**Background**

A national disaster-relief agency sends blood and vaccine to clinics cut off by floods or fighting. Its aircraft cannot land there, and nothing can be fetched back. It will tender for a single-use, unpowered cargo glider that is released from an aircraft, steers itself to a set point and stays where it lands.

**Goals**

- Carry 1 kg, and part loads down to 0.3 kg.
- Hold two bagged units of blood, which take up 1.07 litres with their ports and tubing, and keep them chilled in flight.
- Reach 20 km from a release height of 3 km in still air, and land within 15 m of the set point.
- Landing with the full load at a sink of up to 3 m/s, put no more than 50 g on the load.
- Let the receiver open it by hand, without tools.

**Constraints**

- 100 a year, at no more than €400 each without load.
- Span at most 1,100 mm, length 520 mm and height 180 mm, to fit the carrier's bay.
- Empty mass at most 700 g.
- It hangs from the carrier's single release hook, 6 mm thick. The carrier gives no power or signal.
- It must stand a 4 g pull-out after release, fully loaded.
- It must run for 1.5 hours from arming to landing, and be electrically dead until it is armed at the carrier.
- It is stored and flown dry.
- The structure should rot where it lies. Electronics and cells are exempt.
- The maker is a small sheet-cutting workshop. It has no money for moulds or dies, and two people assemble by hand. The narrowest slot it can cut in 3 mm stock is 2.2 mm.

# The design

**What the flight and the landing ask**

I aim at 550 g empty. A weigh-up of sheet, tape and electronics comes nearer 630 g, so I work the loads at 1.63 kg, or 16 N. At 4 g the airframe carries 64 N. About two fifths of that, 25 N, sits on each outer wing, and the 1 kg load presses on its floor with 40 N.

At 3 m/s of sink the landing must absorb 0.5 × 1.63 × 3² = 7.3 J. At 19 m/s the forward energy is about 290 J, forty times as much, so the glider has to slide out its speed.

**A wing without a tail**

A conventional tail is the first candidate. Within 520 mm of length it would sit about 290 mm behind the balance point. With 0.20 m² of wing and a 0.2 m mean chord, a normal tail volume of 0.4 needs 0.4 × 0.20 × 0.2 / 0.29 = 0.055 m². That is a quarter more surface, plus a boom and its joints. A swept flying wing needs neither. Two elevons give pitch and roll, and winglets and two low fins give direction.

At about 1 m span, cruise at 19 m/s needs a lift coefficient of 16 / (0.5 × 1.225 × 19² × 0.20) = 0.36. I estimate the stall at 0.55, or 15.4 m/s.

A parachute landing would need a canopy of about 1.9 m² to sink at 3 m/s, and opened 30 m up it would drift 20 m in a 2 m/s wind. The glider lands on its belly.

**Card, because of the price and the volume**

Moulded foam is light, but a €10,000 mould adds €100 to each glider in the first year, and foam does not rot. Dies for 34 different card pieces fail on the same sum. Laser-cut card needs no tooling, and dry storage lets it keep its strength.

Skins are 1 mm, ribs 1.5 mm, keels 3 mm and elevon faces 0.5 mm. Card bends one way only, so each facet keeps the same slope from its inner to its outer section and lies flat. Folds are scored 0.25 mm deep on the outer face. Glue flaps and tabs locate the pieces, and tape covers the seams.

**Carrying the wings round the load**

The load must lie at the balance point, and a straight spar at the wing roots (132 mm behind the nose) would pass through it. So the beam runs forward round the bay and becomes its front wall. Three plies of 1.5 mm card are glued round a form with a 30 mm inside radius. They have no crease, which would be the weak line.

Each channel spar runs 45 mm into the body on this joiner. The lift acts 204 mm out along the spar from the root. There the joiner is about 29.5 mm deep and 4.5 mm thick in card, so alone it sees 25 × 204 / (4.5 × 29.5² / 6) = 7.8 MPa. Dry card takes 10 to 15, and the spar beside it takes a share.

**A bay that keeps the balance**

Two keels, 80 mm apart inside, form the bay's sides, and their tails stand out as the fins. The foam canister inside measures 168 × 73 mm and up to 106 mm deep, 1.18 litres with its sloped ends.

The balance point must lie ahead of the neutral point, which I estimate at 203 mm. Ticks scored under each root at 162 and 178 mm mark the permitted range. A part load lies against the front wall, with a divider behind it in one of nine places 10 mm apart, or in a tenth 20 mm further aft.

**Landing on paper honeycomb**

The skid is 60 mm wide and 20 mm deep, under the load. Its level length is 50 mm, so it starts to crush at 60 × 50 × 0.11 MPa = 330 N. After 16 mm the ramps have joined in, the length is about 97 mm and the force 640 N. That absorbs about 7.8 J and puts 640 / 16 = 40 g on the load. A second honeycomb block, 60 mm long, fills the nose for the end of the slide.

**Moving the elevons**

Air load at full throw is estimated at 60 N mm per elevon. A 9 g servo gives 50 N mm steadily and 150 at stall. Its 16.2 mm arm drives a 24 mm horn. At full down throw the linkage gears down by 1.6, so the servo holds 37 N mm. At full up throw it holds less.

The servo lies in the wing with a 1.2 mm wire rod about 52 mm long; one in the body would need a long rod past the root. The elevon hinges on filament tape. A flat strip of 1.5 mm card would twist away from the horn, so each elevon is a flat top on a shallow V, a closed section about five times as stiff in torsion.

Only about 2.3° of elevon separates glide from stall. Position alone cannot hold that with a cheap servo, so the autopilot trims to the speed read from a pitot tube, never below 16.5 m/s.

**Power, leads and bought parts**

Servos, GPS receiver, pressure sensor, cells, connectors, honeycomb and tapes are bought. Two CR123A cells hold 6 V × 1.5 Ah = 9 Wh, and the average draw is 2 W. The 5 V supply gives 2 A against 1.4 A with both servos stalled.

A keyed plug in the left belly closes the battery circuit; without it every rail is dead. The same socket takes the lead that loads the target, which closes the circuit while it is in. So the target is loaded at the carrier, as the first step of arming, and the plug follows. Servo leads run behind the spar, through a 14 mm hole in the root rib and on to polarised headers. No lead crosses a moving joint.

**Building, loading and opening**

The joiner is glued first, then keels, former and spars in the open, then the belly. Each wing closes round its spar. Servos go in from below through taped hatches, and come out the same way. Electronics follow before the shoulders and deck close.

The sender lowers in the canister, checks the balance at the ticks and closes the lid with four tapes. The keel tapes have dry ends under the nose, by which the receiver pulls them off. The nose tape follows, and the lid swings up on the tape at its rear. A strap lifts the canister out.

**Check against the brief**

- 1 kg and two blood units: met by volume, 1.18 litres for 1.07; how the bags settle into the sloped ends is to be tested.
- Part loads from 0.3 kg: met by estimate for dense loads: 0.3 kg at the front wall balances at about 170 mm. A bulky light load needs a sealed pouch of saline at the front. Empty, the glider balances too far aft to fly.
- Chilled load: to be tested, after working out whether the 0.11 litres left hold enough coolant behind 3 mm walls.
- 20 km from 3 km: to be tested. The estimated sink of 2.4 m/s at 19 m/s gives 24 km.
- Within 15 m: to be tested. A height error of 2 m alone shifts the touchdown by 2 × 19 / 2.4 = 16 m, so a finer height sensor or a steeper approach must be worked out first.
- 50 g at 3 m/s, full load: to be tested. The sum gives 40 g, but the margin is thin: the skid takes 7.8 J against 7.3 J, or 7.5 J with a cork canister, and by then 16 of its 20 mm are crushed. If the honeycomb packs solid sooner, the load sees more. So the skid must be deepened; the height limit leaves 23 mm. A 0.3 kg load at the same sink would pass 50 g, though a lighter glider sinks more slowly.
- Opening by hand: met, by the keel tapes' dry ends.
- Size: met, at about 997 × 473 × 157 mm with elevons level, within 1,100 × 520 × 180 mm.
- 700 g empty: to be weighed. I aim at 550 g, but the 630 g feared and about 35 g more for a cork canister make 665 g, only 5% under the limit.
- Release hook: met for its 6 mm. A 3 mm cord loop through both keels stands about 20 mm out under the tail. The glider hangs nose down; whether the bay takes 473 mm upright is to be asked, or the loop moved.
- 4 g: to be tested. The joiner passes by calculation at the root, at 7.8 MPa, but past 172 mm from the middle its last ply alone would see 25 × 155 / (1.5 × 27.5² / 6) = 20.5 MPa. The 1 mm spar must carry most there, and may buckle first: its strength has to be worked out, and the plies lengthened if it falls short.
- 1.5 hours: met, 9 / 2 = 4.5 hours.
- Dead until armed: met. Plugged in beforehand, the lead that loads the target would wake every rail, so it goes in only at the carrier, as the first step of arming.
- Rotting structure: missed in part. Card, paper and plywood rot; the canister's foam, the filament tapes, the foam tapes that hold the electronics, the aluminium pitot tube, its silicone hose, the steel pushrods and the nylon rod keepers do not. The red tape is paper, because vinyl would not rot either. The canister must be glued up from flat pieces of cork sheet, which would crack at the foam's tight folds. Still to be worked out are how square-cut edges close its corners and its domed lid without cold gaps, and whether cork holds the divider between slots 10 mm apart. The cork's extra weight and poorer insulation have to be tested. May the rest stay, I ask the buyer.
- 100 a year without moulds or dies: met.
- Slots of 2.2 mm or more in 3 mm stock: met. The slots for tabs are 2.2 mm wide, and so is each keel's open half slot for the rear former. A close fit on the 1.5 mm former would be 1.7 mm, too narrow to cut; glue fills the 0.35 mm on each side.
- €400: not costed; parts and hours must be priced. Untooled card, hobby servos and tape closures serve it.

Two risks stay open. The nose block absorbs perhaps 40 to 50 J, so a head-on hit at flight speed destroys the load; the buyer has yet to say if that may be. If the speed reading fails, the glider flies at neutral and lands without a flare. Servo play could then stall it, so a faster trim for that case must be worked out.

I do not accept a hit on a person, whom 290 J can badly hurt. The set point must lie on open ground, with approach and slide kept clear of people; slide tests must give the length.

The model that follows still has the foam canister and the 20 mm skid. The cork canister and a deeper skid must be made before its release.

design.py (build123d, millimetres) builds the pieces and their assembly, and ends with product, the parts list, where each made piece names the folder of its shop programs. Its other words: bodies: what moves as one, the first standing still; joins: how the copies of a body hold; joints: a tree, each at 0 in the pose drawn; loops: pins that close a linkage; cables: drawn only; order: each copy with the way it comes from, and how far; show: about six seconds of the product at work; slings: cloth or cord fast to two bodies; carries: the load of its use; yearly: how many are made in a year; spec: the ratings, loads, sizes and flows of such a product; drives: what moves each axis; tools: tool points with their payload; balances: it walks, flies, swims or balances. Part 1 of 3:

FILE: design.py
"""Single-use cardboard cargo glider: a swept flying wing that carries 1 kg and steers by two elevons.

x runs along the span (+x is the left wing), y from the nose aft, z up from the skid under the belly.
Folded skins and tapes have their origin under the nose; flat pieces lie in their own XY plane.
"""
import functools
import math

from build123d import *


# ---------------------------------------------------------------- stock
SKIN = 1
THIN = 0.5  # the two faces of an elevon
BOARD = 1.5  # ribs, former, floor, plies of the joiner
THICK = 3  # keels
WINGLET_THICK = 2
FOAM = 3  # canister walls and mounting pads
TAPE = 0.15
CREAM_WIDTH, BROWN_WIDTH, RED_WIDTH, FILAMENT_WIDTH = 24, 38, 38, 19
GLUE = 0.1  # glue line, and play on each side of a tab
SEAM = 0.3  # between two skins that butt
SCORE_WIDTH, SCORE_DEPTH = 0.6, 0.25  # every fold is scored on its outer face
TAB = 20
NARROW_SLOT = 2.2  # for a tab or an edge of board: the narrowest that the laser cuts in stock 3 thick
FLAP, RELIEF = 7, (1.2, 3)  # depth of a glue flap; width and depth of the cut on each side of it
WINDOW_RADIUS = 8  # corners of lightening windows

# ---------------------------------------------------------------- outer surface
KEEL_X, ROOT_X, TIP_X = 43, 132, 490  # the three sections between which the skins are stretched
# Each facet keeps its slope from section to section, so that it is flat and the skin unfolds.
SKID_DEPTH = 20  # under the belly
BODY_NOSE = ((0, 90), (64, 90))  # (y, z) at the keel and at the root
BODY_TOP = (  # slope of a facet, y of its rear crease at the keel and at the root
    (46, 18, 81), (14.5, 81, 100), (10, 144, 142), (-3, 217, 208), (-15, 283, 222), (-1, 337, 230), (7, 350, 236))
BODY_CHIN = ((-39, 77, 87), (-28, SKID_DEPTH, 82))  # slope, z of its rear crease at the keel and at the root
BELLY_END = (210, 176)  # where the level belly ends, at the keel and at the root
BELLY_RISE, TAIL_RISE = 25, 37  # slopes of the two rear facets underneath
DECK = ((-15, 251), (-19, 296))  # between the fins: slope and rear y of the lid's last facet and of the deck's first
WING_NOSE = ((75, 89), (367, 94))  # (y, z) at the root and at the tip
WING_TOP = ((58, 85, 370.5), (17, 106, 376), (8, 140, 388), (-1, 177, 397), (-6, 208, 406), (-12, 246, 418))
WING_CHIN = (-45, 85, 91)  # slope, and z of its rear crease at the root and at the tip
WING_FALL, WING_RISE = -2, 14  # slopes of the wing's underside, ahead of the spar and behind it
EDGE_DEPTH, TAIL_DEPTH = 2 * SKIN + GLUE, 1.9  # two skins glued at a trailing edge: flat on the wing, at an angle on the body

SHOULDER_DARTS = ((3, (60, 203), (118, 176)), (3, (108, 174), (108, 192)), (2, (100, 96), (116, 101)))  # facet, (x, y) of both ends
FIN = ((233, 128), (285, 122), (352, 122))  # the hollow top edge of a fin: front, middle, rear
WINGLET_AT, WINGLET_TOE = (496, 377), 6  # a point (x, y) of its inner face, and its toe-out
WINGLET = ((372, 93), (440, 157), (468, 157), (449, 95), (456, 72), (450, 66), (386, 76))  # (y, z) corners
WINGLET_TAB = (386, 406)  # y of the lower skin's tab through it
TRIM_NOTCH = (1.5, 2)  # depth and height, in its rear edge: the elevon's top lines up with it at neutral
BALANCE_Y, BALANCE_X = (162, 178), (100, 115)  # two ticks under each root: loaded, it balances between them

# Glue flaps: facet, and y of both ends
SHOULDER_KEEL_FLAPS, SHOULDER_ROOT_FLAPS = ((1, 30, 55), (2, 95, 130), (3, 160, 200)), ((1, 83, 94), (3, 150, 200))
BELLY_KEEL_FLAPS = ((-2, 88, 114), (-3, 135, 195), (-4, 218, 242), (-5, 264, 292))
BELLY_ROOT_FLAPS = ((-3, 84, 110), (-3, 142, 162), (-4, 184, 206))
UPPER_FLAPS, LOWER_FLAPS = ((3, 148, 164), (4, 184, 204)), ((-2, 88, 110), (-3, 188, 204))  # of the wing's skins, at the root

# ---------------------------------------------------------------- frame
JOINER_Y, REAR_FORMER_Y = 74, 251  # the joiner's rear face, the former's middle
REAR_FORMER_X = 88
HALF_LAP_Z = 86  # where the slots of keel and former meet
KEEL_TAB_Y, FLOOR_TAB_Y = 138, 168
KEEL_WINDOWS = ((12, 54, 6), (90, 156, 10), (178, 240, 10), (260, 292, 10))  # front y, rear y, width of the rails
RIB_HOLE, RIB_HOLE_D = (173, 101), 14  # y, z; the servo's plug passes
FLOOR_WINDOWS, FLOOR_WINDOW_X = ((-2, 100, 32), (-3, 166, 68), (-4, 230, 26)), (18, 26)  # facet, y, length; x, width
JOINER_Z, JOINER_RADIUS = (50, 114), 30  # its lower and upper edge across the body; inside of its two curves
JOINER_ENDS_X = (185, 172, 159)  # of its plies, from the front
JOINER_WINDOWS = ((26, 85, 30), (58, 91, 20))  # along the arm from its curve's corner, z, diameter
FORMER_WINDOW = (60, 95, 22, 26)  # x, z, width, height
FORMER_LOW_WINDOW = (55, 60, 18)  # z, width, height
SPAR_ROOT_Y, SPAR_SWEEP = 132, 35  # rear face of the web
SPAR_IN_BODY, SPAR_END_X = 45, 440  # how far it runs in past the root, and where it ends
SPAR_FOOT, SPAR_LIP = (14, 6), (7, 5)  # its lower flange, and the lip under the skins' seam: at the root and at the end
MID_RIB_AT = 215  # along the hinge
RIB_TAB, RIB_TAB_AT = 10, (-20, -30)  # length, and its middle ahead of the hinge on the servo rib and the middle rib
TRAY_Z, TRAY_TAB_X = 72, 20  # top of the tray
TRAY_WINDOW = (18, 28)  # under the headers at each end of the board
SHELF_Z, SHELF_WIDTH, SHELF_REACH, SHELF_LEG = 106, 30, 36, 22
CORD_D, CORD_AT, CORD_END_Y = 3, (305, 98), 352  # release loop: (y, z) of its holes in the keels, and its bight
CORD_BEND, CORD_KNOT, CORD_HOLE_D = 4, 7, 12  # the last in the belly pan
BRACKET_TOP, BRACKET_TAB = 56, (44, 12)  # of the two ribs behind the service socket; z and length of their tabs
SKID_WIDTH, SKID_LAP, SKID_END_Y, SKID_CELL = 60, 15, 248, 20  # the sole laps so far onto the chin; the honeycomb's cell

# ---------------------------------------------------------------- cargo
CAN_PLAY, CAN_AHEAD = 0.5, 1.5  # beside and behind the canister, and ahead of it, where the joiner curves
DIVIDER_Y, DIVIDER_PITCH, DIVIDER_PLACES = 127, 10, 9  # the first of its places over the level belly
DIVIDER_TAIL_Y, DIVIDER_TRIM = 227, (9.5, 3.5)  # one more place, for which it is trimmed so much below and above
DIVIDER_HEIGHT = 102  # from the canister's floor to its lid
DIVIDER_TAB, DIVIDER_TAB_PITCH = (2.8, 18), 48
SLOT_TAPE_LAP = 8  # past the first slot and the last
STRAP_Y, STRAP_END_X = 163, 4

# ---------------------------------------------------------------- elevons and linkage
ELEVON_CHORD = 53
ELEVON_ROOT_X, ELEVON_TIP_GAP = 134, 2
ELEVON_LANDS, ELEVON_RIDGE = (7, 49), (17, 5.5)  # its shell leaves the top between these; chord and depth of the ridge
HINGE_GAP = 2  # the slit
HINGE_TAPE_AHEAD = 6  # the hinge tape's leg under the wing
DROOP = 35
NEUTRAL, THROW, FLARE = -2, 28, 1.5  # trimmed for 19 m/s, above level; travel each way from there; both up for the landing with a full load
LINK_AT = 66  # plane of arm and horn, along the hinge from the root
SERVO_AHEAD = 52  # shaft ahead of the hinge
ARM_RADIUS, ARM_LEAN, HORN_RADIUS = 16.2, 2, 24  # the arm leans aft with the elevon level
HORN_THICK, HORN_FOOT, HORN_TAB, HORN_EYE = 1.5, (18.5, 37), (21, 33), 3.5
ROD_D, ROD_BEND, ROD_PIN, ROD_HOLE = 1.2, 2.5, 3, 1.25  # each pin ends so far past the middle of arm or horn
ROD_KINK = 5  # height of the V, which is pinched or spread to level the elevon
KEEPER_REACH, KEEPER_WIDTH, KEEPER_THICK = 7, 3, 1  # from the pin to its fork
KEEPER_FORK, KEEPER_BARB = (2, 6.5), 0.3  # the fork's length along the rod and its height
ARM_SLOT, ARM_SLOT_AHEAD = (36, 11), 52  # in the lower skin, beside the hatch
HATCH, HATCH_AHEAD = (35, 29), 45  # under the servo: length, width, and its middle ahead of the hinge
HATCH_TAPE = (-2.8, -2, -1.92)  # from facet to facet
HINGE_PATCH_AT, HINGE_PATCH = 70, (19, 6, 10)  # tape across the slit, along the hinge; its width, and its legs on wing and elevon
PATCHES_AT = ((322, 19, 0), (HINGE_PATCH_AT, 22.5, 90))  # on the elevon, near its tip and over the horn: along the hinge, behind it, turn

# 9 g micro servo, to its data sheet
SERVO_LENGTH, SERVO_WIDTH, SERVO_AXIS = 22.8, 12.2, 6.1
SERVO_UP, SERVO_DOWN = 6.8, 15.9
SERVO_EARS, SERVO_EAR_THICK, SERVO_HOLE_PITCH, SERVO_HOLE = 32.3, 2.5, 27.8, 2
SERVO_BOSS, SERVO_BOSS_HEIGHT, SERVO_GEAR = 11.6, 4, 5.6
SPLINE_D, SPLINE_HEIGHT, SPLINE_TEETH, SPLINE_SCREW = 4.8, 3, 21, 2
ARM_REACH, ARM_THICK, ARM_HOLES, ARM_HOLE_D = 18.5, 1.5, (8.7, 11.2, 13.7, ARM_RADIUS), 1
SERVO_PLAY, SERVO_LEAD_Z = 0.5, 4 - SERVO_DOWN
SPLINE_TOP = SERVO_UP + SERVO_BOSS_HEIGHT + SPLINE_HEIGHT
ARM_TOP = SPLINE_TOP + 1.2

# ---------------------------------------------------------------- electrics
PCB_LENGTH, PCB_WIDTH, PCB_THICK, PCB_CORNER = 64, 36, 1.6, 2
PCB_Y, PCB_PAD = 272, (32, 32)
PIN_PITCH, PIN, HEADER_DEPTH, HEADER_BASE, PLUG_HEIGHT = 2.54, 0.64, 5.8, 3.2, 13  # KK 254 polarised headers
PIN_HOLE, HEADER_X, CONTACT_GRIP = 1.2, 27, 0.04
HEADERS = {  # x and y of its middle on the board, ways
    "left servo": (HEADER_X, -11, 3), "service": (HEADER_X, 6, 6),
    "right servo": (-HEADER_X, -11, 3), "GPS": (-HEADER_X, 1, 4), "battery": (-HEADER_X, 12, 2), "airspeed": (-18, -6, 4)}
CELL_D, CELL_LENGTH = 17.6, 36  # of two CR123A cells, over their sleeve and tabs
BATTERY_AT, BATTERY_PAD = (38, 90), (30, 30, 0.8)  # behind the joiner's right arm: along it, z
GPS_SIZE, GPS_PATCH, GPS_HEIGHT, GPS_X = 28, 25, 8, -63
SOCKET_AT, SOCKET = (70, 167), (18, 7, 12)  # (x, y) in the left belly, beside the keel's middle post; length, width, depth
SOCKET_FLANGE = (24, 13, 1.5)
PITOT_TIP, PITOT_D, PITOT_WALL = (-142, 69, 90.5), 4, 0.5  # its mouth stands out of the tape at the right wing's root
PITOT_LEGS, PITOT_BEND = (32, 22), 10  # aft into the wing, and inboard through the root rib
HOSE_D, HOSE_BORE, HOSE_CUFF = 4.5, 2.5, 6
SENSOR_AT, SENSOR_PAD = (26, 107), (20, 12, 0.8)  # ahead of the joiner's right arm: along it, z
SENSOR_BOARD, SENSOR_BODY = (20, 16, 1.6), (10, 12.4, 7.2)
PORT_D, PORT_BORE, PORT_LENGTH, PORT_PITCH, PORT_HEIGHT = 3.2, 1.8, 8, 5, 5.6  # the sensor's two nipples
PAD_WIDTH, PAD_LENGTH, PAD_CELL, PAD_WALL = 74, 60, 10, 0.3  # honeycomb

# ---------------------------------------------------------------- tapes
CROSS_TAPES_Y = (24, 81, 144, 217)
KEEL_TAPE_X = 19.5  # inner edge
KEEL_TAPE_NICK = (-37, 12, 1.5, 7)  # x, y, width and length of a cut in the right one, at the nose
ROOT_TAPE_X, ROOT_TAPE_BULGE = (123, 155), 10
TIP_TAPE_X, TIP_TAPE_TOP = 481, ((394, 114), (426, 109))
EDGE_TAPE = ((1, 2.38), (0.4, 2.98))  # from facet to facet on top, behind the nose, at the root and at the tip
DECK_TAPE_Y, DECK_TAPE_X = (238, 276), 92
DECK_STRIP = (27, 251, 20, 32)  # x, y, width, length
SHOULDER_PATCH = (100, 181, 24, 18)
RED_ALONG, RED_ACROSS, RED_Y = 98, 105, 79


def tan(degrees):
    return math.tan(math.radians(degrees))


def polar(length, degrees):
    return Vector(length * math.cos(math.radians(degrees)), length * math.sin(math.radians(degrees)))


def across(x):
    """The plane of a section: its x is the airframe's y, its y the airframe's z."""
    return Plane.YZ.offset(x)


def athwart(y):
    """The plane of a former: its x is the airframe's x, its y the airframe's z."""
    return Plane.XZ.offset(-y)


def flipped(v):
    return Vector(-v.X, v.Y, v.Z)


def both(plane):
    """The places, left and right, of a piece that is symmetric about its own XY plane."""
    return [plane.location, Plane(flipped(plane.origin), flipped(plane.x_dir), -flipped(plane.z_dir)).location]


def handed(part, side):
    """A left piece, or its mirror image for the right side."""
    with BuildPart() as piece:
        add(part if side > 0 else part.mirror(Plane.YZ))
    return piece.part


def seen(plane, point):
    local = plane.to_local_coords(point)
    return local.X, local.Y


def facet(*corners):
    return Face(Wire.make_polygon(corners))


# ---------------------------------------------------------------- sections and skins
def run(p, slope, y):
    return Vector(p.X, y, p.Z + (y - p.Y) * tan(slope))


def drop(p, slope, z):
    return Vector(p.X, p.Y + (z - p.Z) / tan(slope), z)


def meet(p, slope_p, q, slope_q):
    return run(p, slope_p, (q.Z - p.Z + p.Y * tan(slope_p) - q.Y * tan(slope_q)) / (tan(slope_p) - tan(slope_q)))


def top_line(nose, rows, k):
    line = [nose]
    for row in rows:
        line.append(run(line[-1], row[0], row[1 + k]))
    return line


def body_section(x, k):
    """Corners from the nose aft: those on top, and those underneath."""
    top = top_line(Vector(x, *BODY_NOSE[k]), BODY_TOP, k)
    under = [top[0]]
    for row in BODY_CHIN:
        under.append(drop(under[-1], row[0], row[1 + k]))
    level_end, tail = run(under[-1], 0, BELLY_END[k]), top[-1] - Vector(0, 0, TAIL_DEPTH)
    return top, [*under, level_end, meet(level_end, BELLY_RISE, tail, TAIL_RISE), tail]


def middle_section(x):
    top, under = body_section(x, 0)
    return [*top[:4], *top_line(top[4], DECK, 0), top[-1]], under


def wing_section(x, k):
    top = top_line(Vector(x, *WING_NOSE[k]), WING_TOP, k)
    chin, tail = drop(top[0], WING_CHIN[0], WING_CHIN[1 + k]), top[-1] - Vector(0, 0, EDGE_DEPTH)
    flap = run(tail, WING_TOP[-1][0], tail.Y - FLAP)
    return top, [top[0], chin, meet(chin, WING_FALL, flap, WING_RISE), flap, tail]


class Surface:
    """Flat facets between two sections. Creases count from 0 at the nose: 1, 2 ... on top, -1, -2 ... underneath."""

    def __init__(self, *sections):
        self.first, self.last = 1 - len(sections[0][1]), len(sections[0][0]) - 1
        self.inner, self.outer = ({k: (top if k > 0 else under)[abs(k)] for k in range(self.first, self.last + 1)} for top, under in sections)
        self.normal = {k: (self.outer[k] - self.inner[k]).cross(self.inner[k + 1] - self.inner[k]).normalized() for k in range(self.first, self.last)}

    def spot(self, u, cut, lift=0):
        """Where crease u (a fraction lies between two), lifted off the outer surface, passes through the plane cut."""
        k = math.floor(u)
        if u != k:
            return self.spot(k, cut, lift) * (k + 1 - u) + self.spot(k + 1, cut, lift) * (u - k)
        n, m = self.normal[max(k - 1, self.first)], self.normal[min(k, self.last - 1)]
        p, way = self.inner[k] + (n + m) * (lift / (1 + n.dot(m))), self.outer[k] - self.inner[k]
        return p + way * ((cut.origin - p).dot(cut.z_dir) / way.dot(cut.z_dir))

    def point(self, k, x, y, lift=0):
        """The point of facet k (from crease k to k + 1) over x, y."""
        n, p = self.normal[k], self.inner[k] + self.normal[k] * lift
        return Vector(x, y, p.Z - (n.X * (x - p.X) + n.Y * (y - p.Y)) / n.Z)

    def walls(self, first, last, lift=-SKIN):
        """The inside of the facets between two creases, each as a point and its outward normal."""
        return [(self.inner[k] + self.normal[k] * lift, self.normal[k]) for k in range(first, last)]

    def rails(self, creases, start, end, lift=-SKIN):
        return [(self.spot(u, start, lift), self.spot(u, end, lift)) for u in creases]


MIDDLE = Surface(middle_section(-KEEL_X), middle_section(KEEL_X))
SIDE = Surface(body_section(KEEL_X, 0), body_section(ROOT_X, 1))
WING = Surface(wing_section(ROOT_X, 0), wing_section(TIP_X, 1))


def wall(axis, at, side):
    """A limit for room(): nothing beyond this coordinate, on that side."""
    return axis.direction * at, axis.direction * side


def room(plane, thick, walls):
    """The outline, in plane, of the largest plate that fits between the walls with a glue line."""
    outline = [plane.from_local_coords((x, y, 0)) for x, y in ((-600, -600), (600, -600), (600, 600), (-600, 600))]
    for point, normal in walls:
        over = [(p - point).dot(normal) + GLUE + abs(normal.dot(plane.z_dir)) * thick / 2 for p in outline]
        kept = []
        for p, q, a, b in zip(outline, outline[1:] + outline[:1], over, over[1:] + over[:1]):
            if a <= 0:
                kept.append(p)
            if a * b < 0:
                kept.append(p + (q - p) * (a / (a - b)))
        outline = kept
    return [seen(plane, p) for p in outline]


def window(plane, walls):
    """The opening between the walls, with round corners."""
    with BuildSketch() as opening:
        Polygon(*room(plane, 0, [(point - normal * WINDOW_RADIUS, normal) for point, normal in walls]), align=None)
        offset(amount=WINDOW_RADIUS)
    return opening.sketch


def fold(faces, creases, thick, curve=0):
    """One sheet through flat faces that meet at creases: each face is extruded, each fold revolved.
    A fold is scored, and so thinner, unless it is a curve of that radius."""
    faces, normals, folds = list(faces), [face.normal_at() for face in faces], []
    for k, (a, _) in enumerate(creases):
        n, m = normals[k : k + 2]
        angle, axis = n.get_angle(m), n.cross(m).normalized()
        ridge = 1 if (faces[k].center() - a).dot(axis.cross(n)) < 0 else -1
        radius = (curve or max(thick, SCORE_WIDTH / math.radians(angle))) + thick * (ridge < 0)
        ends = []
        for j, inward in ((k, axis.cross(n) * -ridge), (k + 1, axis.cross(m) * ridge)):
            tangent = Plane(a + inward * (radius * tan(angle / 2)), z_dir=inward)
            faces[j] = faces[j].split(tangent)
            along = [(Vector(v) - a).dot(axis) for v in faces[j].vertices() if abs(tangent.to_local_coords(Vector(v)).Z) < 1e-4]
            ends.append((tangent.origin, min(along), max(along)))
        start, depth = ends[0][0], n * (thick if curve else thick - SCORE_DEPTH)
        p, q = start + axis * max(e[1] for e in ends), start + axis * min(e[2] for e in ends)
        folds.append((facet(p, q, q + depth, p + depth), Axis(start - n * (ridge * radius), axis), angle))
    with BuildPart() as sheet:
        for face, normal in zip(faces, normals):
            extrude(face, amount=thick, dir=normal)
        for profile, axis, angle in folds:
            revolve(profile, axis, angle)
    return sheet.part


def strip(rails, thick=SKIN):
    """A sheet folded along a row of straight rails, which lie on its inner face."""
    return fold([facet(a, b, d, c) for (a, b), (c, d) in zip(rails, rails[1:])], rails[1:-1], thick)


def on_facet(surface, k, point, along):
    """A sketch plane on facet k, over the given point."""
    n = surface.normal[k]
    return Plane(surface.point(k, point.X, point.Y), (along - n * along.dot(n)).normalized(), n)


def flapped(skin, surface, x, way, flaps):
    """The skin with flaps folded in from one edge, to be glued on the face at x, which lies outboard (1) or inboard (-1) of it."""
    with BuildPart() as piece:
        add(skin)
        for k, *ends in flaps:
            n = surface.normal[k]
            a, b = (surface.point(k, x - way * (GLUE + SKIN), y, -SKIN) for y in ends)
            if n.cross(b - a).X * way < 0:
                a, b = b, a
            out, inward = n.cross(b - a).normalized(), -Vector(0, n.Y, n.Z).normalized()
            with BuildSketch(Plane((a + b) / 2 - out * RELIEF[1], out, n)):
                Rectangle(FLAP, (b - a).length + 2 * RELIEF[0], align=(Align.MIN, Align.CENTER))
            extrude(amount=2 * SKIN, both=True, mode=Mode.SUBTRACT)
            add(strip([(a + step, b + step) for step in (-out * (RELIEF[1] + SKIN), Vector(), inward * FLAP)]))
    return piece.part


def scored(skin, surface, lines):
    """The skin with further scores; each line is a facet and the (x, y) of its ends."""
    with BuildPart() as piece:
        add(skin)
        for (k, *_), (a, b) in zip(lines, score_ends(surface, lines)):
            with BuildSketch(on_facet(surface, k, (a + b) / 2, b - a)):
                Rectangle((b - a).length, SCORE_WIDTH)
            extrude(amount=SCORE_DEPTH, both=True, mode=Mode.SUBTRACT)
    return piece.part


def score_ends(surface, lines, side=1):
    ends = [[surface.point(k, *end) for end in line] for k, *line in lines]
    return ends if side > 0 else [[flipped(p) for p in line] for line in ends]


def band(line):
    """The outline of a tape that lies on the left of a line of points."""
    lefts = [Vector(0, 0, 1).cross(q - p).normalized() for p, q in zip(line, line[1:])]
    outer = [p + (n + m) * (TAPE / (1 + n.dot(m))) for p, n, m in zip(line, lefts[:1] + lefts, lefts + lefts[-1:])]
    return [*line, *outer[::-1]]


# ---------------------------------------------------------------- places that follow from the sizes
BAY_X = KEEL_X - THICK
KEEL_PLANE, ROOT_RIB_PLANE = across(KEEL_X - THICK / 2), across(ROOT_X - BOARD / 2)
SIDE_START, SIDE_END, WING_START = across(KEEL_X + SEAM), across(ROOT_X - 2 * SEAM), across(ROOT_X + SEAM / 2)
FLOOR_Z = BODY_CHIN[-1][1] + SKIN + GLUE  # underside of the cargo floor
BAY_REAR = REAR_FORMER_Y - BOARD / 2
BALANCE_TICKS = [(-3, (BALANCE_X[0], y), (BALANCE_X[1], y)) for y in BALANCE_Y]
WINGLET_FACE = Plane((*WINGLET_AT, 0), polar(1, 90 + WINGLET_TOE), polar(1, WINGLET_TOE))
WING_END = WINGLET_FACE.offset(-2 * SEAM)
WINGLET_PLANE, TIP_RIB_PLANE = WINGLET_FACE.offset(WINGLET_THICK / 2), WINGLET_FACE.offset(-GLUE - BOARD / 2)
SPAR_WAY, SPAR_AFT = polar(1, SPAR_SWEEP), polar(1, 90 + SPAR_SWEEP)
SPAR_ROOT = Vector(ROOT_X, SPAR_ROOT_Y)
PLY = BOARD + GLUE
JOINER_THICK = len(JOINER_ENDS_X) * PLY - GLUE
JOINER_AFT = SPAR_ROOT + SPAR_AFT * (GLUE + JOINER_THICK)
JOINER_CORNER = JOINER_AFT + SPAR_WAY * ((JOINER_Y - JOINER_AFT.Y) / SPAR_WAY.Y)  # where its rear faces would meet
JOINER_CURVE = JOINER_RADIUS * tan(SPAR_SWEEP / 2)  # from there to each end of the curve
CORD_HOLE = Vector(BAY_X - CORD_BEND, *CORD_AT)
CORD_END = Vector(0, CORD_END_Y, CORD_AT[1])

HINGE_WAY = (WING.outer[WING.last] - WING.inner[WING.last]).normalized()
HINGE_AFT = Vector(0, 0, 1).cross(HINGE_WAY).normalized()
HINGE_AT = WING.inner[WING.last] - WING.normal[WING.last - 1] * (EDGE_DEPTH + TAPE / 2) + WING.normal[WING.last - 1].cross(HINGE_WAY) * (HINGE_GAP / 2)


def station(along, droop=0):
    """A plane square to the hinge: x aft (along the elevon, if it droops), y up, z outboard."""
    up = HINGE_WAY.cross(HINGE_AFT)
    return Plane(HINGE_AT + HINGE_WAY * along, HINGE_AFT * polar(1, droop).X - up * polar(1, droop).Y, HINGE_WAY)


def slope_of(k):
    """The slope of a facet of the wing that runs along the hinge, seen square to it."""
    return math.degrees(math.atan(-WING.normal[k].dot(HINGE_AFT) / WING.normal[k].dot(station(0).y_dir)))


def drooped(chord, height):
    """A point of the elevon's section, in a station's plane."""
    return polar(chord, -DROOP) + polar(height, 90 - DROOP)


def under_wing(ahead, lift):
    """The point in a station's plane that lies so far off the rising rear facet of the lower skin."""
    (point, normal), plane = WING.walls(-3, -2, lift)[0], station(0)
    return Vector(ahead, (point - plane.origin - plane.x_dir * ahead).dot(normal) / plane.y_dir.dot(normal))


def horn_pin(droop):
    return polar(HORN_RADIUS, -90 - droop)


SERVO_AT = under_wing(-SERVO_AHEAD, -SKIN - GLUE - SERVO_WIDTH / 2)
ROD_LENGTH = round((horn_pin(0) - SERVO_AT - polar(ARM_RADIUS, ARM_LEAN - 90)).length, 1)
ROD_SIDE = ARM_THICK / 2 + GLUE + ROD_BEND  # the shank lies so far outboard of arm and horn: only straight wire enters their holes
ROD_CORNERS = (  # pin, the V in the middle, pin
    (0, -ROD_PIN), (0, ROD_SIDE),
    *[(ROD_LENGTH / 2 + k * ROD_KINK, ROD_SIDE + ROD_KINK * (k == 0)) for k in (-1, 0, 1)],
    (ROD_LENGTH, ROD_SIDE), (ROD_LENGTH, -ROD_PIN))
SHELL_TOP = TAPE / 2 + THIN  # the inner face of the elevon's shell where it is glued to the top, over the hinge's axis
ELEVON_TOP = SHELL_TOP + GLUE + THIN
SHELL = (  # its inner face: chord and height
    (HINGE_GAP / 2, SHELL_TOP), (ELEVON_LANDS[0], SHELL_TOP), (ELEVON_RIDGE[0], SHELL_TOP - ELEVON_RIDGE[1]),
    (ELEVON_LANDS[1], SHELL_TOP), (ELEVON_CHORD, SHELL_TOP))


def arm_angle(droop):
    """The four-bar linkage: the direction of the servo's arm for a droop of the elevon."""
    reach = horn_pin(droop) - SERVO_AT
    corner = math.acos((ARM_RADIUS**2 + reach.length**2 - ROD_LENGTH**2) / (2 * ARM_RADIUS * reach.length))
    return math.degrees(math.atan2(reach.Y, reach.X) - corner)


ARM_PIN = SERVO_AT + polar(ARM_RADIUS, arm_angle(DROOP))
SERVO_STATION = LINK_AT - ARM_TOP + ARM_THICK / 2  # the underside of its ears
SERVO_RIB_AT = SERVO_STATION - GLUE - BOARD / 2


def in_station(along, at, degrees):
    plane = station(along)
    return Plane(plane.from_local_coords(at), plane.from_local_coords(polar(1, degrees)) - plane.origin, plane.z_dir)


def servo_places(plane):
    """Left and right places of a piece that is symmetric about its own XZ plane."""
    return [plane.location, Plane(flipped(plane.origin), flipped(plane.x_dir), flipped(plane.z_dir)).location]


SERVO_PLANE = in_station(SERVO_STATION, SERVO_AT, 180 + slope_of(-3))
ARM_PLANE = in_station(SERVO_STATION, SERVO_AT, arm_angle(DROOP))
ROD_WAY = horn_pin(DROOP) - ARM_PIN
ROD_PLANE = in_station(LINK_AT, ARM_PIN, math.degrees(math.atan2(ROD_WAY.Y, ROD_WAY.X)))
KEEPER_PLANES = (ROD_PLANE, Plane(ROD_PLANE.from_local_coords((ROD_LENGTH, 0, 0)), -ROD_PLANE.x_dir, ROD_PLANE.z_dir))  # at the arm, at the horn
HORN_PLANE = station(LINK_AT, DROOP)
ELEVON_PLANE = Plane(HINGE_AT + HORN_PLANE.y_dir * (ELEVON_TOP - THIN / 2), HINGE_WAY, HORN_PLANE.y_dir)
BATTERY_PLANE = Plane(flipped(JOINER_CORNER + SPAR_WAY * BATTERY_AT[0]) + Vector(0, 0, BATTERY_AT[1]), flipped(SPAR_WAY), flipped(SPAR_AFT))
PCB_PLANE = Plane.XY.offset(TRAY_Z + FOAM).shift_origin((0, PCB_Y, TRAY_Z + FOAM))
SOCKET_PLANE = on_facet(SIDE, -3, Vector(*SOCKET_AT), Vector(1, 0, 0))
BRACKETS_Y = [SOCKET_AT[1] + side * (SOCKET[1] / 2 + GLUE + BOARD / 2) for side in (-1, 1)]
NOSE_SLIDE = (WING_RISE + WING_TOP[1][0]) / 2  # the slope at which a lower skin slides on over the spar's lip and the pitot tube
PITOT_WAY = Plane.YZ.from_local_coords(polar(1, NOSE_SLIDE))  # so the mouth looks down, into the air that meets the wing
PITOT_CORNER = Vector(PITOT_TIP) + PITOT_WAY * PITOT_LEGS[0]
PITOT_END = PITOT_CORNER + Vector(PITOT_LEGS[1], 0, 0)
SENSOR_PAD_PLANE = Plane(flipped(JOINER_CORNER + SPAR_WAY * SENSOR_AT[0] - SPAR_AFT * JOINER_THICK) + Vector(0, 0, SENSOR_AT[1]), flipped(SPAR_WAY), -flipped(SPAR_AFT))
SENSOR_PLANE = SENSOR_PAD_PLANE.offset(SENSOR_PAD[2])
PORT_END = SENSOR_PLANE.from_local_coords((SENSOR_BODY[0] / 2 + PORT_LENGTH, PORT_PITCH / 2, PORT_HEIGHT))


def under_station(along, ahead):
    """A sketch plane on the rising rear facet of the lower skin, with its x aft."""
    return on_facet(WING, -3, station(along).from_local_coords(under_wing(ahead, 0)), HINGE_AFT)


HATCH_END = LINK_AT - ARM_SLOT[1] / 2  # its outboard edge is one side of the arm's slot
HATCH_PLANE = under_station(HATCH_END - HATCH[1] / 2, -HATCH_AHEAD)


def header_plane(name):
    """Every header has its way 1 toward the nose and its wall toward +x, like its footprint."""
    x, y, _ = HEADERS[name]
    return Plane(PCB_PLANE.from_local_coords((x, y, PCB_THICK)), (0, -1, 0), (0, 0, 1))


# ---------------------------------------------------------------- body frame
def joiner_curve(x, radius):
    """The y of a face of the joiner at x, in its curve."""
    return JOINER_Y + JOINER_RADIUS - math.sqrt(radius**2 - (x - JOINER_CORNER.X + JOINER_CURVE) ** 2)


def make_keel():
    """A side wall of the bay; its rear end stands out of the deck as a fin. Its nose is only a thin frame, which folds as the pad crushes."""
    ridge = [seen(KEEL_PLANE, MIDDLE.spot(k, KEEL_PLANE, -GLUE)) for k in range(5)]
    fin_front = seen(KEEL_PLANE, MIDDLE.point(4, 0, FIN[0][0], -GLUE))
    slot = joiner_curve(BAY_X, JOINER_RADIUS + JOINER_THICK) - GLUE, joiner_curve(KEEL_X, JOINER_RADIUS) + GLUE
    with BuildPart() as keel:
        with BuildSketch():
            with BuildLine():
                Polyline((FIN[2][0], -TAB), (ridge[0][0], -TAB), *ridge, fin_front)
                ThreePointArc(fin_front, FIN[1], FIN[2])
                Line(FIN[2], (FIN[2][0], -TAB))
            make_face()
            Polygon(*room(KEEL_PLANE, THICK, [*MIDDLE.walls(-5, 0), wall(Axis.Y, 3 * SKIN, -1)]), align=None, mode=Mode.INTERSECT)
            with Locations((KEEL_TAB_Y, FLOOR_Z - SKIN)):  # tab in the belly pan
                Rectangle(TAB, 2 * SKIN, align=(Align.CENTER, Align.MIN))
            with Locations((FLOOR_TAB_Y, FLOOR_Z)):  # notch for the cargo floor
                Rectangle(TAB + 2 * GLUE, 2 * (BOARD + GLUE), mode=Mode.SUBTRACT)
            with Locations((slot[0], 0)):  # straddles the joiner in the middle of its curve
                Rectangle(slot[1] - slot[0], JOINER_Z[1] + GLUE, align=Align.MIN, mode=Mode.SUBTRACT)
            with Locations((REAR_FORMER_Y, 0)):  # half slot
                Rectangle(NARROW_SLOT, 2 * HALF_LAP_Z, mode=Mode.SUBTRACT)
            for front, rear, rail in KEEL_WINDOWS:
                top = MIDDLE.walls(0, 5, -SKIN - rail) if rear < REAR_FORMER_Y else [wall(Axis.Z, FORMER_WINDOW[1] + FORMER_WINDOW[3] / 2, 1)]
                add(window(KEEL_PLANE, [*MIDDLE.walls(-5, 0, -SKIN - rail), *top, wall(Axis.Y, front, -1), wall(Axis.Y, rear, 1)]), mode=Mode.SUBTRACT)
            with Locations(*[(y, BRACKET_TAB[0]) for y in BRACKETS_Y]):  # for the socket's brackets
                Rectangle(NARROW_SLOT, BRACKET_TAB[1] + 2 * GLUE, mode=Mode.SUBTRACT)
            with Locations(CORD_AT):
                Circle(CORD_D / 2 + GLUE, mode=Mode.SUBTRACT)
        extrude(amount=THICK / 2, both=True)
    return keel.part


def body_walls():
    """The inside of the body ahead of the deck: its middle and both sides."""
    side = SIDE.walls(-5, 5)
    return [*MIDDLE.walls(-5, 5), *side, *[(flipped(p), flipped(n)) for p, n in side]]


def joiner_ply(k):
    """The joiner carries the wings through the body and is the front wall of the bay. It has no score, crease or slot:
    its three plies are dampened with glue and clamped together round a form"""
    ahead = (len(JOINER_ENDS_X) - 1 - k) * PLY
    corner = JOINER_CORNER + Vector(tan(SPAR_SWEEP / 2), -1) * ahead
    arm = Plane(JOINER_CORNER - SPAR_AFT * (ahead + BOARD / 2), SPAR_WAY, -SPAR_AFT)
    start, root = seen(arm, corner)[0], seen(arm, SPAR_ROOT)[0]
    tongue = room(arm, BOARD, [*WING.walls(-2, -1), *WING.walls(2, 4), wall(Axis.Z, JOINER_Z[1], 1), (SPAR_ROOT, -SPAR_WAY), wall(Axis.X, JOINER_ENDS_X[k], 1)])
    heel = min(point for point in tongue if point[0] < root + 1 and point[1] < sum(JOINER_Z) * 0.6)
    with BuildSketch(athwart(corner.Y)) as centre:
        with Locations((0, JOINER_Z[0])):
            Rectangle(2 * corner.X, JOINER_Z[1] - JOINER_Z[0], align=(Align.CENTER, Align.MIN))
    with BuildSketch(arm.offset(-BOARD / 2)) as left:
        Polygon(*tongue, align=None)
        Polygon((start, JOINER_Z[0]), (JOINER_CURVE, JOINER_Z[0]), heel, (heel[0], JOINER_Z[1]), (start, JOINER_Z[1]), align=None)
        for along, z, diameter in JOINER_WINDOWS * (ahead > 0):  # the rear ply is whole, and carries the battery
            with Locations((along, z)):
                Circle(diameter / 2, mode=Mode.SUBTRACT)
    faces = [left.sketch.face().mirror(Plane.YZ), centre.sketch.face(), left.sketch.face()]
    faces = [face if face.normal_at().Y < 0 else -face for face in faces]
    return fold(faces, [(flipped(corner), None), (corner, None)], BOARD, JOINER_RADIUS + ahead)


def make_spar_joiner():
    return joiner_ply(0)


def make_middle_doubler():
    return joiner_ply(1)


def make_rear_doubler():
    return joiner_ply(2)


def make_rear_former():
    """The rear wall of the bay; it also carries the shoulders, the deck and the tray"""
    plane = athwart(REAR_FORMER_Y)
    x, z, width, height = FORMER_WINDOW
    with BuildPart() as former:
        with BuildSketch():
            Polygon(*room(plane, BOARD, [*body_walls(), *MIDDLE.walls(5, 6), wall(Axis.X, REAR_FORMER_X, 1), wall(Axis.X, -REAR_FORMER_X, -1)]), align=None)
            for side in (1, -1):
                with Locations((side * KEEL_PLANE.origin.X, HALF_LAP_Z)):
                    Rectangle(THICK + 2 * GLUE, HALF_LAP_Z, align=(Align.CENTER, Align.MIN), mode=Mode.SUBTRACT)
                with Locations((side * TRAY_TAB_X, TRAY_Z - BOARD / 2)):
                    Rectangle(TAB + 2 * GLUE, BOARD + 2 * GLUE, mode=Mode.SUBTRACT)
                with Locations((side * x, z)):  # the leads pass here
                    RectangleRounded(width, height, WINDOW_RADIUS, mode=Mode.SUBTRACT)
            with Locations((0, z)):  # fingers reach the plugs through it
                RectangleRounded(PCB_LENGTH, PCB_WIDTH, WINDOW_RADIUS, mode=Mode.SUBTRACT)
            with Locations((0, FORMER_LOW_WINDOW[0])):
                RectangleRounded(*FORMER_LOW_WINDOW[1:], WINDOW_RADIUS, mode=Mode.SUBTRACT)
        extrude(amount=BOARD / 2, both=True)
    return former.part


def make_front_root_rib():
    """Closes the body at the wing's root ahead of the spar, and reaches in under its upper flange"""
    inside = [*SIDE.walls(-5, 5), wall(Axis.Y, BODY_NOSE[1][0] + 4 * SKIN, -1)]
    lip = WING.inner[2].Y - SPAR_LIP[0] - 2 * SKIN
    with BuildPart() as rib:
        with BuildSketch():
            Polygon(*room(ROOT_RIB_PLANE, BOARD, [*inside, wall(Axis.Y, lip, 1)]), align=None)
            Polygon(*room(ROOT_RIB_PLANE, BOARD, [*inside, *WING.walls(1, 3, -2 * SKIN - GLUE), (SPAR_ROOT - SPAR_AFT * SPAR_FOOT[0], SPAR_AFT)]), align=None)
            with Locations((PITOT_CORNER.Y, PITOT_CORNER.Z)):  # the right one carries the pitot tube
                Circle(PITOT_D / 2 + GLUE, mode=Mode.SUBTRACT)
        extrude(amount=BOARD / 2, both=True)
    return rib.part


def make_rear_root_rib():
    """Closes the body at the wing's root behind the joiner"""
    with BuildPart() as rib:
        with BuildSketch():
            Polygon(*room(ROOT_RIB_PLANE, BOARD, [*SIDE.walls(-5, 5), (JOINER_AFT - SPAR_AFT * GLUE, -SPAR_AFT), wall(Axis.Y, BODY_TOP[4][2], 1)]), align=None)
            with Locations(RIB_HOLE):
                Circle(RIB_HOLE_D / 2, mode=Mode.SUBTRACT)
        extrude(amount=BOARD / 2, both=True)
    return rib.part


def belly_line(front, rear, lift):
    """The middle of the belly under the bay, from the rear forward, lifted off its outer surface."""
    return [MIDDLE.point(-4, 0, rear, lift), *[MIDDLE.spot(k, across(0), lift) for k in (-3, -2)], MIDDLE.point(-2, 0, front, lift)]


def widened(line, x):
    return [(p - Vector(x, 0, 0), p + Vector(x, 0, 0)) for p in line]


def make_cargo_floor():
    """Doubles the belly under the load"""
    with BuildPart() as floor:
        add(strip(widened(belly_line(JOINER_Y + CAN_AHEAD, BAY_REAR - SKIN, -SKIN - GLUE - BOARD), BAY_X - GLUE), BOARD))
        with Locations((0, FLOOR_TAB_Y, FLOOR_Z + BOARD / 2)):
            Box(2 * (KEEL_X - GLUE), TAB, BOARD)
        for k, y, length in FLOOR_WINDOWS:
            with BuildSketch(on_facet(MIDDLE, k, Vector(0, y), Vector(1, 0, 0))):
                with GridLocations(2 * FLOOR_WINDOW_X[0], 0, 2, 1):
                    RectangleRounded(FLOOR_WINDOW_X[1], length, WINDOW_RADIUS)
            extrude(amount=-2 * BOARD, mode=Mode.SUBTRACT)
    return floor.part


def make_tray():
    """Level shelf of the autopilot; its rear edge lies on the belly"""
    plane = Plane.XY.offset(TRAY_Z - BOARD / 2).shift_origin((0, REAR_FORMER_Y, TRAY_Z - BOARD / 2))
    with BuildPart() as tray:
        with BuildSketch():
            Polygon(*room(plane, BOARD, [*MIDDLE.walls(-5, -4), wall(Axis.X, BAY_X, 1), wall(Axis.X, -BAY_X, -1), wall(Axis.Y, REAR_FORMER_Y + BOARD / 2, -1)]), align=None)
            with Locations(*[(side * TRAY_TAB_X, -BOARD / 2) for side in (1, -1)]):
                Rectangle(TAB, 2 * BOARD, align=(Align.CENTER, Align.MIN))
            with Locations((0, PCB_Y - REAR_FORMER_Y)):
                with GridLocations(PCB_PAD[0] + TRAY_WINDOW[0], 0, 2, 1):
                    RectangleRounded(*TRAY_WINDOW, WINDOW_RADIUS, mode=Mode.SUBTRACT)
        extrude(amount=BOARD / 2, both=True)
    return tray.part


def make_gps_shelf():
    """An angle glued to the right keel, which holds the receiver close under the shoulder"""
    corners = ((-SHELF_REACH, -BOARD), (-BOARD, -BOARD), (-BOARD, -SHELF_LEG))
    return strip([(Vector(x, SHELF_WIDTH / 2, z), Vector(x, -SHELF_WIDTH / 2, z)) for x, z in corners], BOARD)


def make_socket_bracket():
    """A rib from the left keel to the belly, on each side of the service socket. The socket's flange lies in its notch:
    a plug pushes it against the ribs and pulls it against the skin, which is glued to them"""
    plane = athwart(BRACKETS_Y[0])
    length, _, thick = SOCKET_FLANGE
    flange = [Vector(*seen(plane, SOCKET_PLANE.from_local_coords((side * (length / 2 + GLUE), 0, -SKIN - thick - GLUE)))) for side in (-1, 1)]
    with BuildPart() as bracket:
        with BuildSketch():
            Polygon(*room(plane, BOARD, [*SIDE.walls(-3, -2), wall(Axis.X, KEEL_X, -1), wall(Axis.Z, BRACKET_TOP, 1)]), align=None)
            with Locations((KEEL_X + GLUE, BRACKET_TAB[0])):
                Rectangle(THICK, BRACKET_TAB[1], align=(Align.MAX, Align.CENTER))
            with Locations((KEEL_X, SKID_DEPTH)):  # clears the belly's glue flap
                Rectangle(3 * SKIN, FLAP + 3 * SKIN, align=Align.MIN, mode=Mode.SUBTRACT)
            Polygon(flange[0] - Vector(0, 2 * THICK), flange[1] + Vector(THICK, -THICK), flange[1], flange[0], align=None, mode=Mode.SUBTRACT)
        extrude(amount=BOARD / 2, both=True)
    return bracket.part


# ---------------------------------------------------------------- body skins
AT_NOSE = 0.01  # a skin starts this share of its facet behind the nose edge


def make_belly_pan():
    """Runs under both keels, whose tabs lie in its notches; the release loop leaves by two holes in its tail"""
    under, way = MIDDLE.walls(-5, -4, -SKIN / 2)[0], CORD_END - CORD_HOLE
    leaves = CORD_HOLE + way * ((under[0] - CORD_HOLE).dot(under[1]) / way.dot(under[1]))
    with BuildPart() as pan:
        add(strip(MIDDLE.rails((-5, -4, -3, -2, -1, -AT_NOSE), across(-KEEL_X), across(KEEL_X))))
        with BuildSketch():
            with Locations(*[(side * KEEL_X, KEEL_TAB_Y) for side in (1, -1)]):
                Rectangle(2 * (THICK + GLUE), TAB + 2 * GLUE)
        extrude(amount=FLOOR_Z, mode=Mode.SUBTRACT)
        with BuildSketch(Plane((0, leaves.Y, leaves.Z), (1, 0, 0), under[1])):
            with GridLocations(2 * leaves.X, 0, 2, 1):
                Circle(CORD_HOLE_D / 2)
        extrude(amount=SKIN, both=True, mode=Mode.SUBTRACT)
    return pan.part


def skid_line():
    """The inner face of the skid's sole, from the rear forward: a ramp, a level length, and the chin's slope carried on."""
    chin, rear = MIDDLE.spot(-2, across(0), GLUE), MIDDLE.point(-4, 0, SKID_END_Y, SKIN)
    toe = drop(MIDDLE.point(-2, 0, chin.Y, GLUE), BODY_CHIN[-1][0], THIN)
    heel = Vector(0, BELLY_END[0], THIN)
    return [rear, heel, toe, MIDDLE.point(-2, 0, chin.Y - SKID_LAP, GLUE)]


def make_skid_sole():
    """Fairs the skid and spreads the blow over its cells. Its front end is glued on the chin, which takes the drag of the slide"""
    return strip(widened(skid_line(), SKID_WIDTH / 2), THIN)


def make_skid_pad():
    """Paper honeycomb with upright cells, trimmed to a wedge. It lies under the balance point, between the ground and the load"""
    sole, belly = skid_line(), belly_line(0, SKID_END_Y, 0)[:3]
    corners = [*[p + Vector(0, 0, 3 * GLUE) for p in sole[:3]], *belly[::-1]]
    with BuildPart() as pad:
        with BuildSketch(across(0)):
            Polygon(*[(p.Y, p.Z) for p in corners[::-1]], align=None)
        extrude(amount=SKID_WIDTH / 2, both=True)
        with BuildSketch():
            with Locations((0, (belly[-1].Y + SKID_END_Y) / 2)):
                with HexLocations(SKID_CELL / 2, 5, 9):
                    RegularPolygon((SKID_CELL - PAD_WALL) / 2, 6, major_radius=False)
        extrude(amount=3 * SKID_DEPTH, mode=Mode.SUBTRACT)
    return pad.part


def make_cargo_lid():
    """Lies between the keels from the nose to the rear former. It goes on last, over the load, and the keel tapes close it."""
    return strip(MIDDLE.rails((AT_NOSE, 1, 2, 3, 4, 4.99), across(GLUE - BAY_X), across(BAY_X - GLUE)))


def make_deck():
    return strip(MIDDLE.rails((5, 6, 7), across(GLUE - BAY_X), across(BAY_X - GLUE)))


@functools.cache
def shoulder():
    """The top of the body from keel to wing root, with flaps for both; two scores fan across its rear corner."""
    skin = strip(SIDE.rails((AT_NOSE, 1, 2, 3, 4, 5, 6, 7), SIDE_START, SIDE_END))
    return flapped(flapped(skin, SIDE, KEEL_X, -1, SHOULDER_KEEL_FLAPS), SIDE, ROOT_X - BOARD, 1, SHOULDER_ROOT_FLAPS)


def make_left_shoulder():
    """Has three more scores, which run out under its tapes."""
    return scored(shoulder(), SIDE, SHOULDER_DARTS)


def make_right_shoulder():
    return handed(shoulder(), -1)


@functools.cache
def side_belly():
    """With flaps for the keel and the root ribs, and the ticks for the balance"""
    skin = strip(SIDE.rails((-5, -4, -3, -2, -1, -AT_NOSE), SIDE_START, SIDE_END))
    skin = flapped(flapped(skin, SIDE, KEEL_X, -1, BELLY_KEEL_FLAPS), SIDE, ROOT_X - BOARD, 1, BELLY_ROOT_FLAPS)
    return scored(skin, SIDE, BALANCE_TICKS)


def make_left_belly():
    """With the window of the service socket"""
    with BuildPart() as belly:
        add(side_belly())
        with BuildSketch(SOCKET_PLANE):
            Rectangle(SOCKET[0] + 2 * GLUE, SOCKET[1] + 2 * GLUE)
        extrude(amount=2 * SKIN, both=True, mode=Mode.SUBTRACT)
    return belly.part


def make_right_belly():
    return handed(side_belly(), -1)


# ---------------------------------------------------------------- wings
@functools.cache
def upper_skin():
    """From the seam under the leading edge tape to the hinge; three scores fan from tip to root."""
    return flapped(strip(WING.rails((2.02, 3, 4, 5, 6), WING_START, WING_END)), WING, ROOT_X, -1, UPPER_FLAPS)


def make_left_upper_skin():
    return handed(upper_skin(), 1)

def make_right_upper_skin():
    return handed(upper_skin(), -1)


def winglet_tab(lift):
    """The two ends of the lower skin's tab, on the winglet's inner face."""
    ends = [WINGLET_FACE.from_local_coords((y - WINGLET_AT[1], 0, 0)) for y in WINGLET_TAB]
    return [WING.point(-3, p.X, p.Y, lift) for p in ends]


@functools.cache
def lower_skin():
    """Folds up round the leading edge onto the spar's lip, and ends in a glue flap under the hinge edge."""
    a, b = winglet_tab(-SKIN)
    out = WING.normal[-3].cross(b - a).normalized()
    out *= math.copysign(1, out.X)
    with BuildPart() as skin:
        add(flapped(strip(WING.rails((-4, -3, -2, -1, 0, 1, 2), WING_START, WING_END)), WING, ROOT_X, -1, LOWER_FLAPS))
        extrude(facet(a - out * THICK, b - out * THICK, b + out * (WINGLET_THICK - SEAM), a + out * (WINGLET_THICK - SEAM)), amount=SKIN, dir=WING.normal[-3])
        for along, ahead in zip((SERVO_RIB_AT, MID_RIB_AT), RIB_TAB_AT):  # slots for the ribs' tabs
            with BuildSketch(under_station(along, ahead)):
                Rectangle(RIB_TAB + 2 * SKIN, BOARD + 2 * GLUE)
            extrude(amount=1.5 * SKIN, both=True, mode=Mode.SUBTRACT)
        with BuildSketch(HATCH_PLANE):
            Rectangle(HATCH[0] + 2 * GLUE, HATCH[1] + 2 * GLUE)  # the servo goes in and comes out here
        with BuildSketch(under_station(LINK_AT, -ARM_SLOT_AHEAD)):
            Rectangle(*ARM_SLOT)  # its arm swings through this
        extrude(amount=1.5 * SKIN, both=True, mode=Mode.SUBTRACT)
    return skin.part


def make_left_lower_skin():
    return handed(lower_skin(), 1)


def make_right_lower_skin():
    """With a slot in its nose, through which the pitot tube passes at a slant."""
    (point, normal), tip = WING.walls(0, 1, -SKIN / 2)[0], flipped(Vector(PITOT_TIP))
    slant, width = -PITOT_WAY.dot(normal), PITOT_D + 2 * GLUE
    middle = tip + PITOT_WAY * ((tip - point).dot(normal) / slant)
    with BuildPart() as skin:
        add(lower_skin())
        with BuildSketch(Plane(middle, PITOT_WAY + normal * slant, normal)):
            SlotOverall((width + SKIN * math.sqrt(1 - slant**2)) / slant, width)
        extrude(amount=SKIN, both=True, mode=Mode.SUBTRACT)
    return handed(skin.part, -1)


@functools.cache
def spar():
    """A tapered channel, open to the front, which runs unbroken through the root into the body, glued to the joiner.
    Its upper flange and lip lie under the seam of the two skins, and both are glued to it"""
    depth, ends = -2 * SKIN - GLUE, []
    for x, foot, lip in zip((ROOT_X, SPAR_END_X), SPAR_FOOT, SPAR_LIP):
        web = SPAR_ROOT + SPAR_WAY * ((x - ROOT_X) / SPAR_WAY.X) - SPAR_AFT * SKIN
        toe, seam = web - SPAR_AFT * (foot - SKIN), WING.spot(2, across(x), depth)
        ends.append([WING.point(1, x, seam.Y - lip, depth), seam, *[WING.point(k, p.X, p.Y, depth) for k, p in ((2, web), (-2, web), (-2, toe))]])
    square = lambda p, q, along: p + (q - p) * ((along - (p - SPAR_ROOT).dot(SPAR_WAY)) / (q - p).dot(SPAR_WAY))
    return strip([(square(p, q, -SPAR_IN_BODY), square(p, q, (SPAR_END_X - ROOT_X) / SPAR_WAY.X)) for p, q in zip(*ends)])


def make_left_spar():
    return handed(spar(), 1)


def make_right_spar():
    return handed(spar(), -1)


def rib_outline(along, tab_at):
    """From the spar's web to the glue flap, with a tab through the lower skin."""
    plane = station(along)
    with BuildSketch() as outline:
        Polygon(*room(plane, BOARD, [*WING.walls(-3, 6), (SPAR_ROOT, -SPAR_AFT), (plane.origin - HINGE_AFT * 2 * FLAP, HINGE_AFT)]), align=None)
        front, rear = under_wing(tab_at - RIB_TAB / 2, -GLUE), under_wing(tab_at + RIB_TAB / 2, -GLUE)
        Polygon(front, rear, rear + Vector(0, 2 * SKIN), front + Vector(0, 2 * SKIN), align=None)
    return outline.sketch


def make_servo_rib():
    """Straddles the servo, whose ears are glued to it"""
    with BuildPart() as rib:
        with BuildSketch():
            add(rib_outline(SERVO_RIB_AT, RIB_TAB_AT[0]))
            with Locations(Location(SERVO_AT, slope_of(-3))):
                with Locations((SERVO_LENGTH / 2 - SERVO_AXIS, (SERVO_WIDTH + SERVO_PLAY) / 2)):
                    Rectangle(SERVO_LENGTH + SERVO_PLAY, 2 * SERVO_WIDTH, align=(Align.CENTER, Align.MAX), mode=Mode.SUBTRACT)
        extrude(amount=BOARD / 2, both=True)
    return rib.part


def make_servo_hatch():
    """Carries the servo, and lies flush in the lower skin on the feet of the servo rib"""
    with BuildPart() as hatch:
        with BuildSketch():
            Rectangle(*HATCH)
        extrude(amount=SKIN / 2, both=True)
    return hatch.part


def make_middle_rib():
    with BuildPart() as rib:
        extrude(rib_outline(MID_RIB_AT, RIB_TAB_AT[1]), amount=BOARD / 2, both=True)
    return rib.part


def make_tip_rib():
    ends = [wall(Axis.Y, WING_NOSE[1][0] + FLAP + 3 * SKIN, -1), wall(Axis.Y, WING_TOP[4][2], 1)]
    with BuildPart() as rib:
        with BuildSketch():
            Polygon(*room(TIP_RIB_PLANE, BOARD, [*WING.walls(-3, 6), *ends]), align=None)
        extrude(amount=BOARD / 2, both=True)
    return rib.part


def on_winglet(y, z):
    return y - WINGLET_AT[1], z


def make_winglet():
    """The notch in its rear edge is the gauge for the elevon's neutral."""
    neutral, (low, high) = station(0, NEUTRAL), (WINGLET_FACE.from_local_coords((*on_winglet(*WINGLET[k]), 0)) for k in (3, 2))
    notch = Vector(*seen(WINGLET_FACE, low + (high - low) * ((ELEVON_TOP - neutral.to_local_coords(low).Y) / (high - low).dot(neutral.y_dir))))
    a, b = (Vector(*seen(WINGLET_PLANE, p + WING.normal[-3] * (SKIN + GLUE))) for p in winglet_tab(-SKIN))
    fall = max(WING.normal[-3].dot(WINGLET_FACE.z_dir) / WING.normal[-3].Z * WINGLET_THICK, 0)  # the tab passes at a slant
    with BuildPart() as winglet:
        with BuildSketch():
            Polygon(*[on_winglet(*corner) for corner in WINGLET], align=None)
            with Locations(Location((a + b) / 2 - Vector(0, fall), math.degrees(math.atan2((b - a).Y, (b - a).X)))):
                Rectangle((b - a).length + 4 * GLUE, THICK, align=(Align.CENTER, Align.MIN), mode=Mode.SUBTRACT)  # the tab lies on its lower edge
            depth, height = TRIM_NOTCH
            Polygon(notch - Vector(depth, 0), notch + Vector(depth, -height), notch + Vector(depth, height), align=None, mode=Mode.SUBTRACT)
        extrude(amount=WINGLET_THICK / 2, both=True)
    return winglet.part


# ---------------------------------------------------------------- elevons and linkage
def elevon_end(cut, chord, droop, height=0):
    """How far along the hinge the point of the elevon at that chord meets the plane cut."""
    return (cut.origin - station(0, droop).from_local_coords((chord, height, 0))).dot(cut.z_dir) / HINGE_WAY.dot(cut.z_dir)


ELEVON_ROOT = elevon_end(across(ELEVON_ROOT_X), HINGE_GAP / 2, 0)
ELEVON_TIP = WINGLET_FACE.offset(-ELEVON_TIP_GAP)


def make_elevon():
    """The flat top of the elevon; its tip is cut to clear the winglet at full droop."""
    edges = (HINGE_GAP / 2, ELEVON_CHORD)
    with BuildPart() as elevon:
        with BuildSketch():
            Polygon((ELEVON_ROOT, edges[0]), *[(elevon_end(ELEVON_TIP, chord, DROOP), chord) for chord in edges], (ELEVON_ROOT, edges[1]), align=None)
            with Locations((LINK_AT, sum(HORN_TAB) / 2)):  # slit for the horn
                Rectangle(HORN_THICK + GLUE, HORN_TAB[1] - HORN_TAB[0] + GLUE, mode=Mode.SUBTRACT)
        extrude(amount=THIN / 2, both=True)
    return elevon.part


def under_shell(chord):
    """The point of the outer face of the shell's rear slope at that chord."""
    ridge, land = Vector(*SHELL[2]), Vector(*SHELL[3])
    way = (land - ridge).normalized()
    return ridge + way * ((chord - ridge.X) / way.X) - Vector(0, THIN / way.X)


@functools.cache
def elevon_shell():
    """A shallow V, glued under the elevon along both edges: the closed section carries the horn's torque to the tip"""
    plane = station(0, DROOP)
    rails = [[plane.from_local_coords((chord, height, along)) for along in (elevon_end(ELEVON_TIP, chord, DROOP, height - SHELL_TOP), ELEVON_ROOT)] for chord, height in SHELL]
    front, rear = (HORN_PLANE.from_local_coords(under_shell(chord)) for chord in HORN_TAB)
    with BuildPart() as shell:
        add(strip(rails, THIN))
        with BuildSketch(Plane((front + rear) / 2, HINGE_WAY, HINGE_WAY.cross(rear - front))):  # slit for the horn
            Rectangle(HORN_THICK + GLUE, (rear - front).length + 4 * GLUE)
        extrude(amount=2 * THIN, both=True, mode=Mode.SUBTRACT)
    return shell.part


def make_left_elevon_shell():
    return handed(elevon_shell(), 1)


def make_right_elevon_shell():
    return handed(elevon_shell(), -1)


def horn_blank():
    """Plywood, which rots with the card. Its tab passes through both faces of the elevon"""
    eye, heel = horn_pin(0), Vector(0, HORN_THICK)
    upper, lower = eye + polar(HORN_EYE, 135), eye + polar(HORN_EYE, -60)
    foot, tab = [under_shell(chord) for chord in HORN_FOOT], [under_shell(chord) for chord in HORN_TAB]
    with BuildPart() as horn:
        with BuildSketch():
            with BuildLine():
                Polyline(lower, foot[1] - heel, foot[1], tab[1], (HORN_TAB[1], ELEVON_TOP), (HORN_TAB[0], ELEVON_TOP), tab[0], foot[0], foot[0] - heel, upper)
                ThreePointArc(upper, eye + polar(HORN_EYE, 215), lower)
            make_face()
        extrude(amount=HORN_THICK / 2, both=True)
    return horn.part


def make_horn():
    """Its drilled eye lies under the hinge"""
    with BuildPart() as horn:
        add(horn_blank())
        with Locations(horn_pin(0)):
            Hole(ROD_HOLE / 2)
    return horn.part


def make_pushrod():
    """Spring wire with an L-bend at each end and a V to set its length. Both pins point along -z, and go straight into their holes"""
    with BuildPart() as rod:
        with BuildLine(Plane.XZ) as path:
            FilletPolyline(*ROD_CORNERS, radius=ROD_BEND)
        with BuildSketch(Plane.XY.offset(-ROD_PIN)):
            Circle(ROD_D / 2)
        sweep(path=path.wire())
    return rod.part
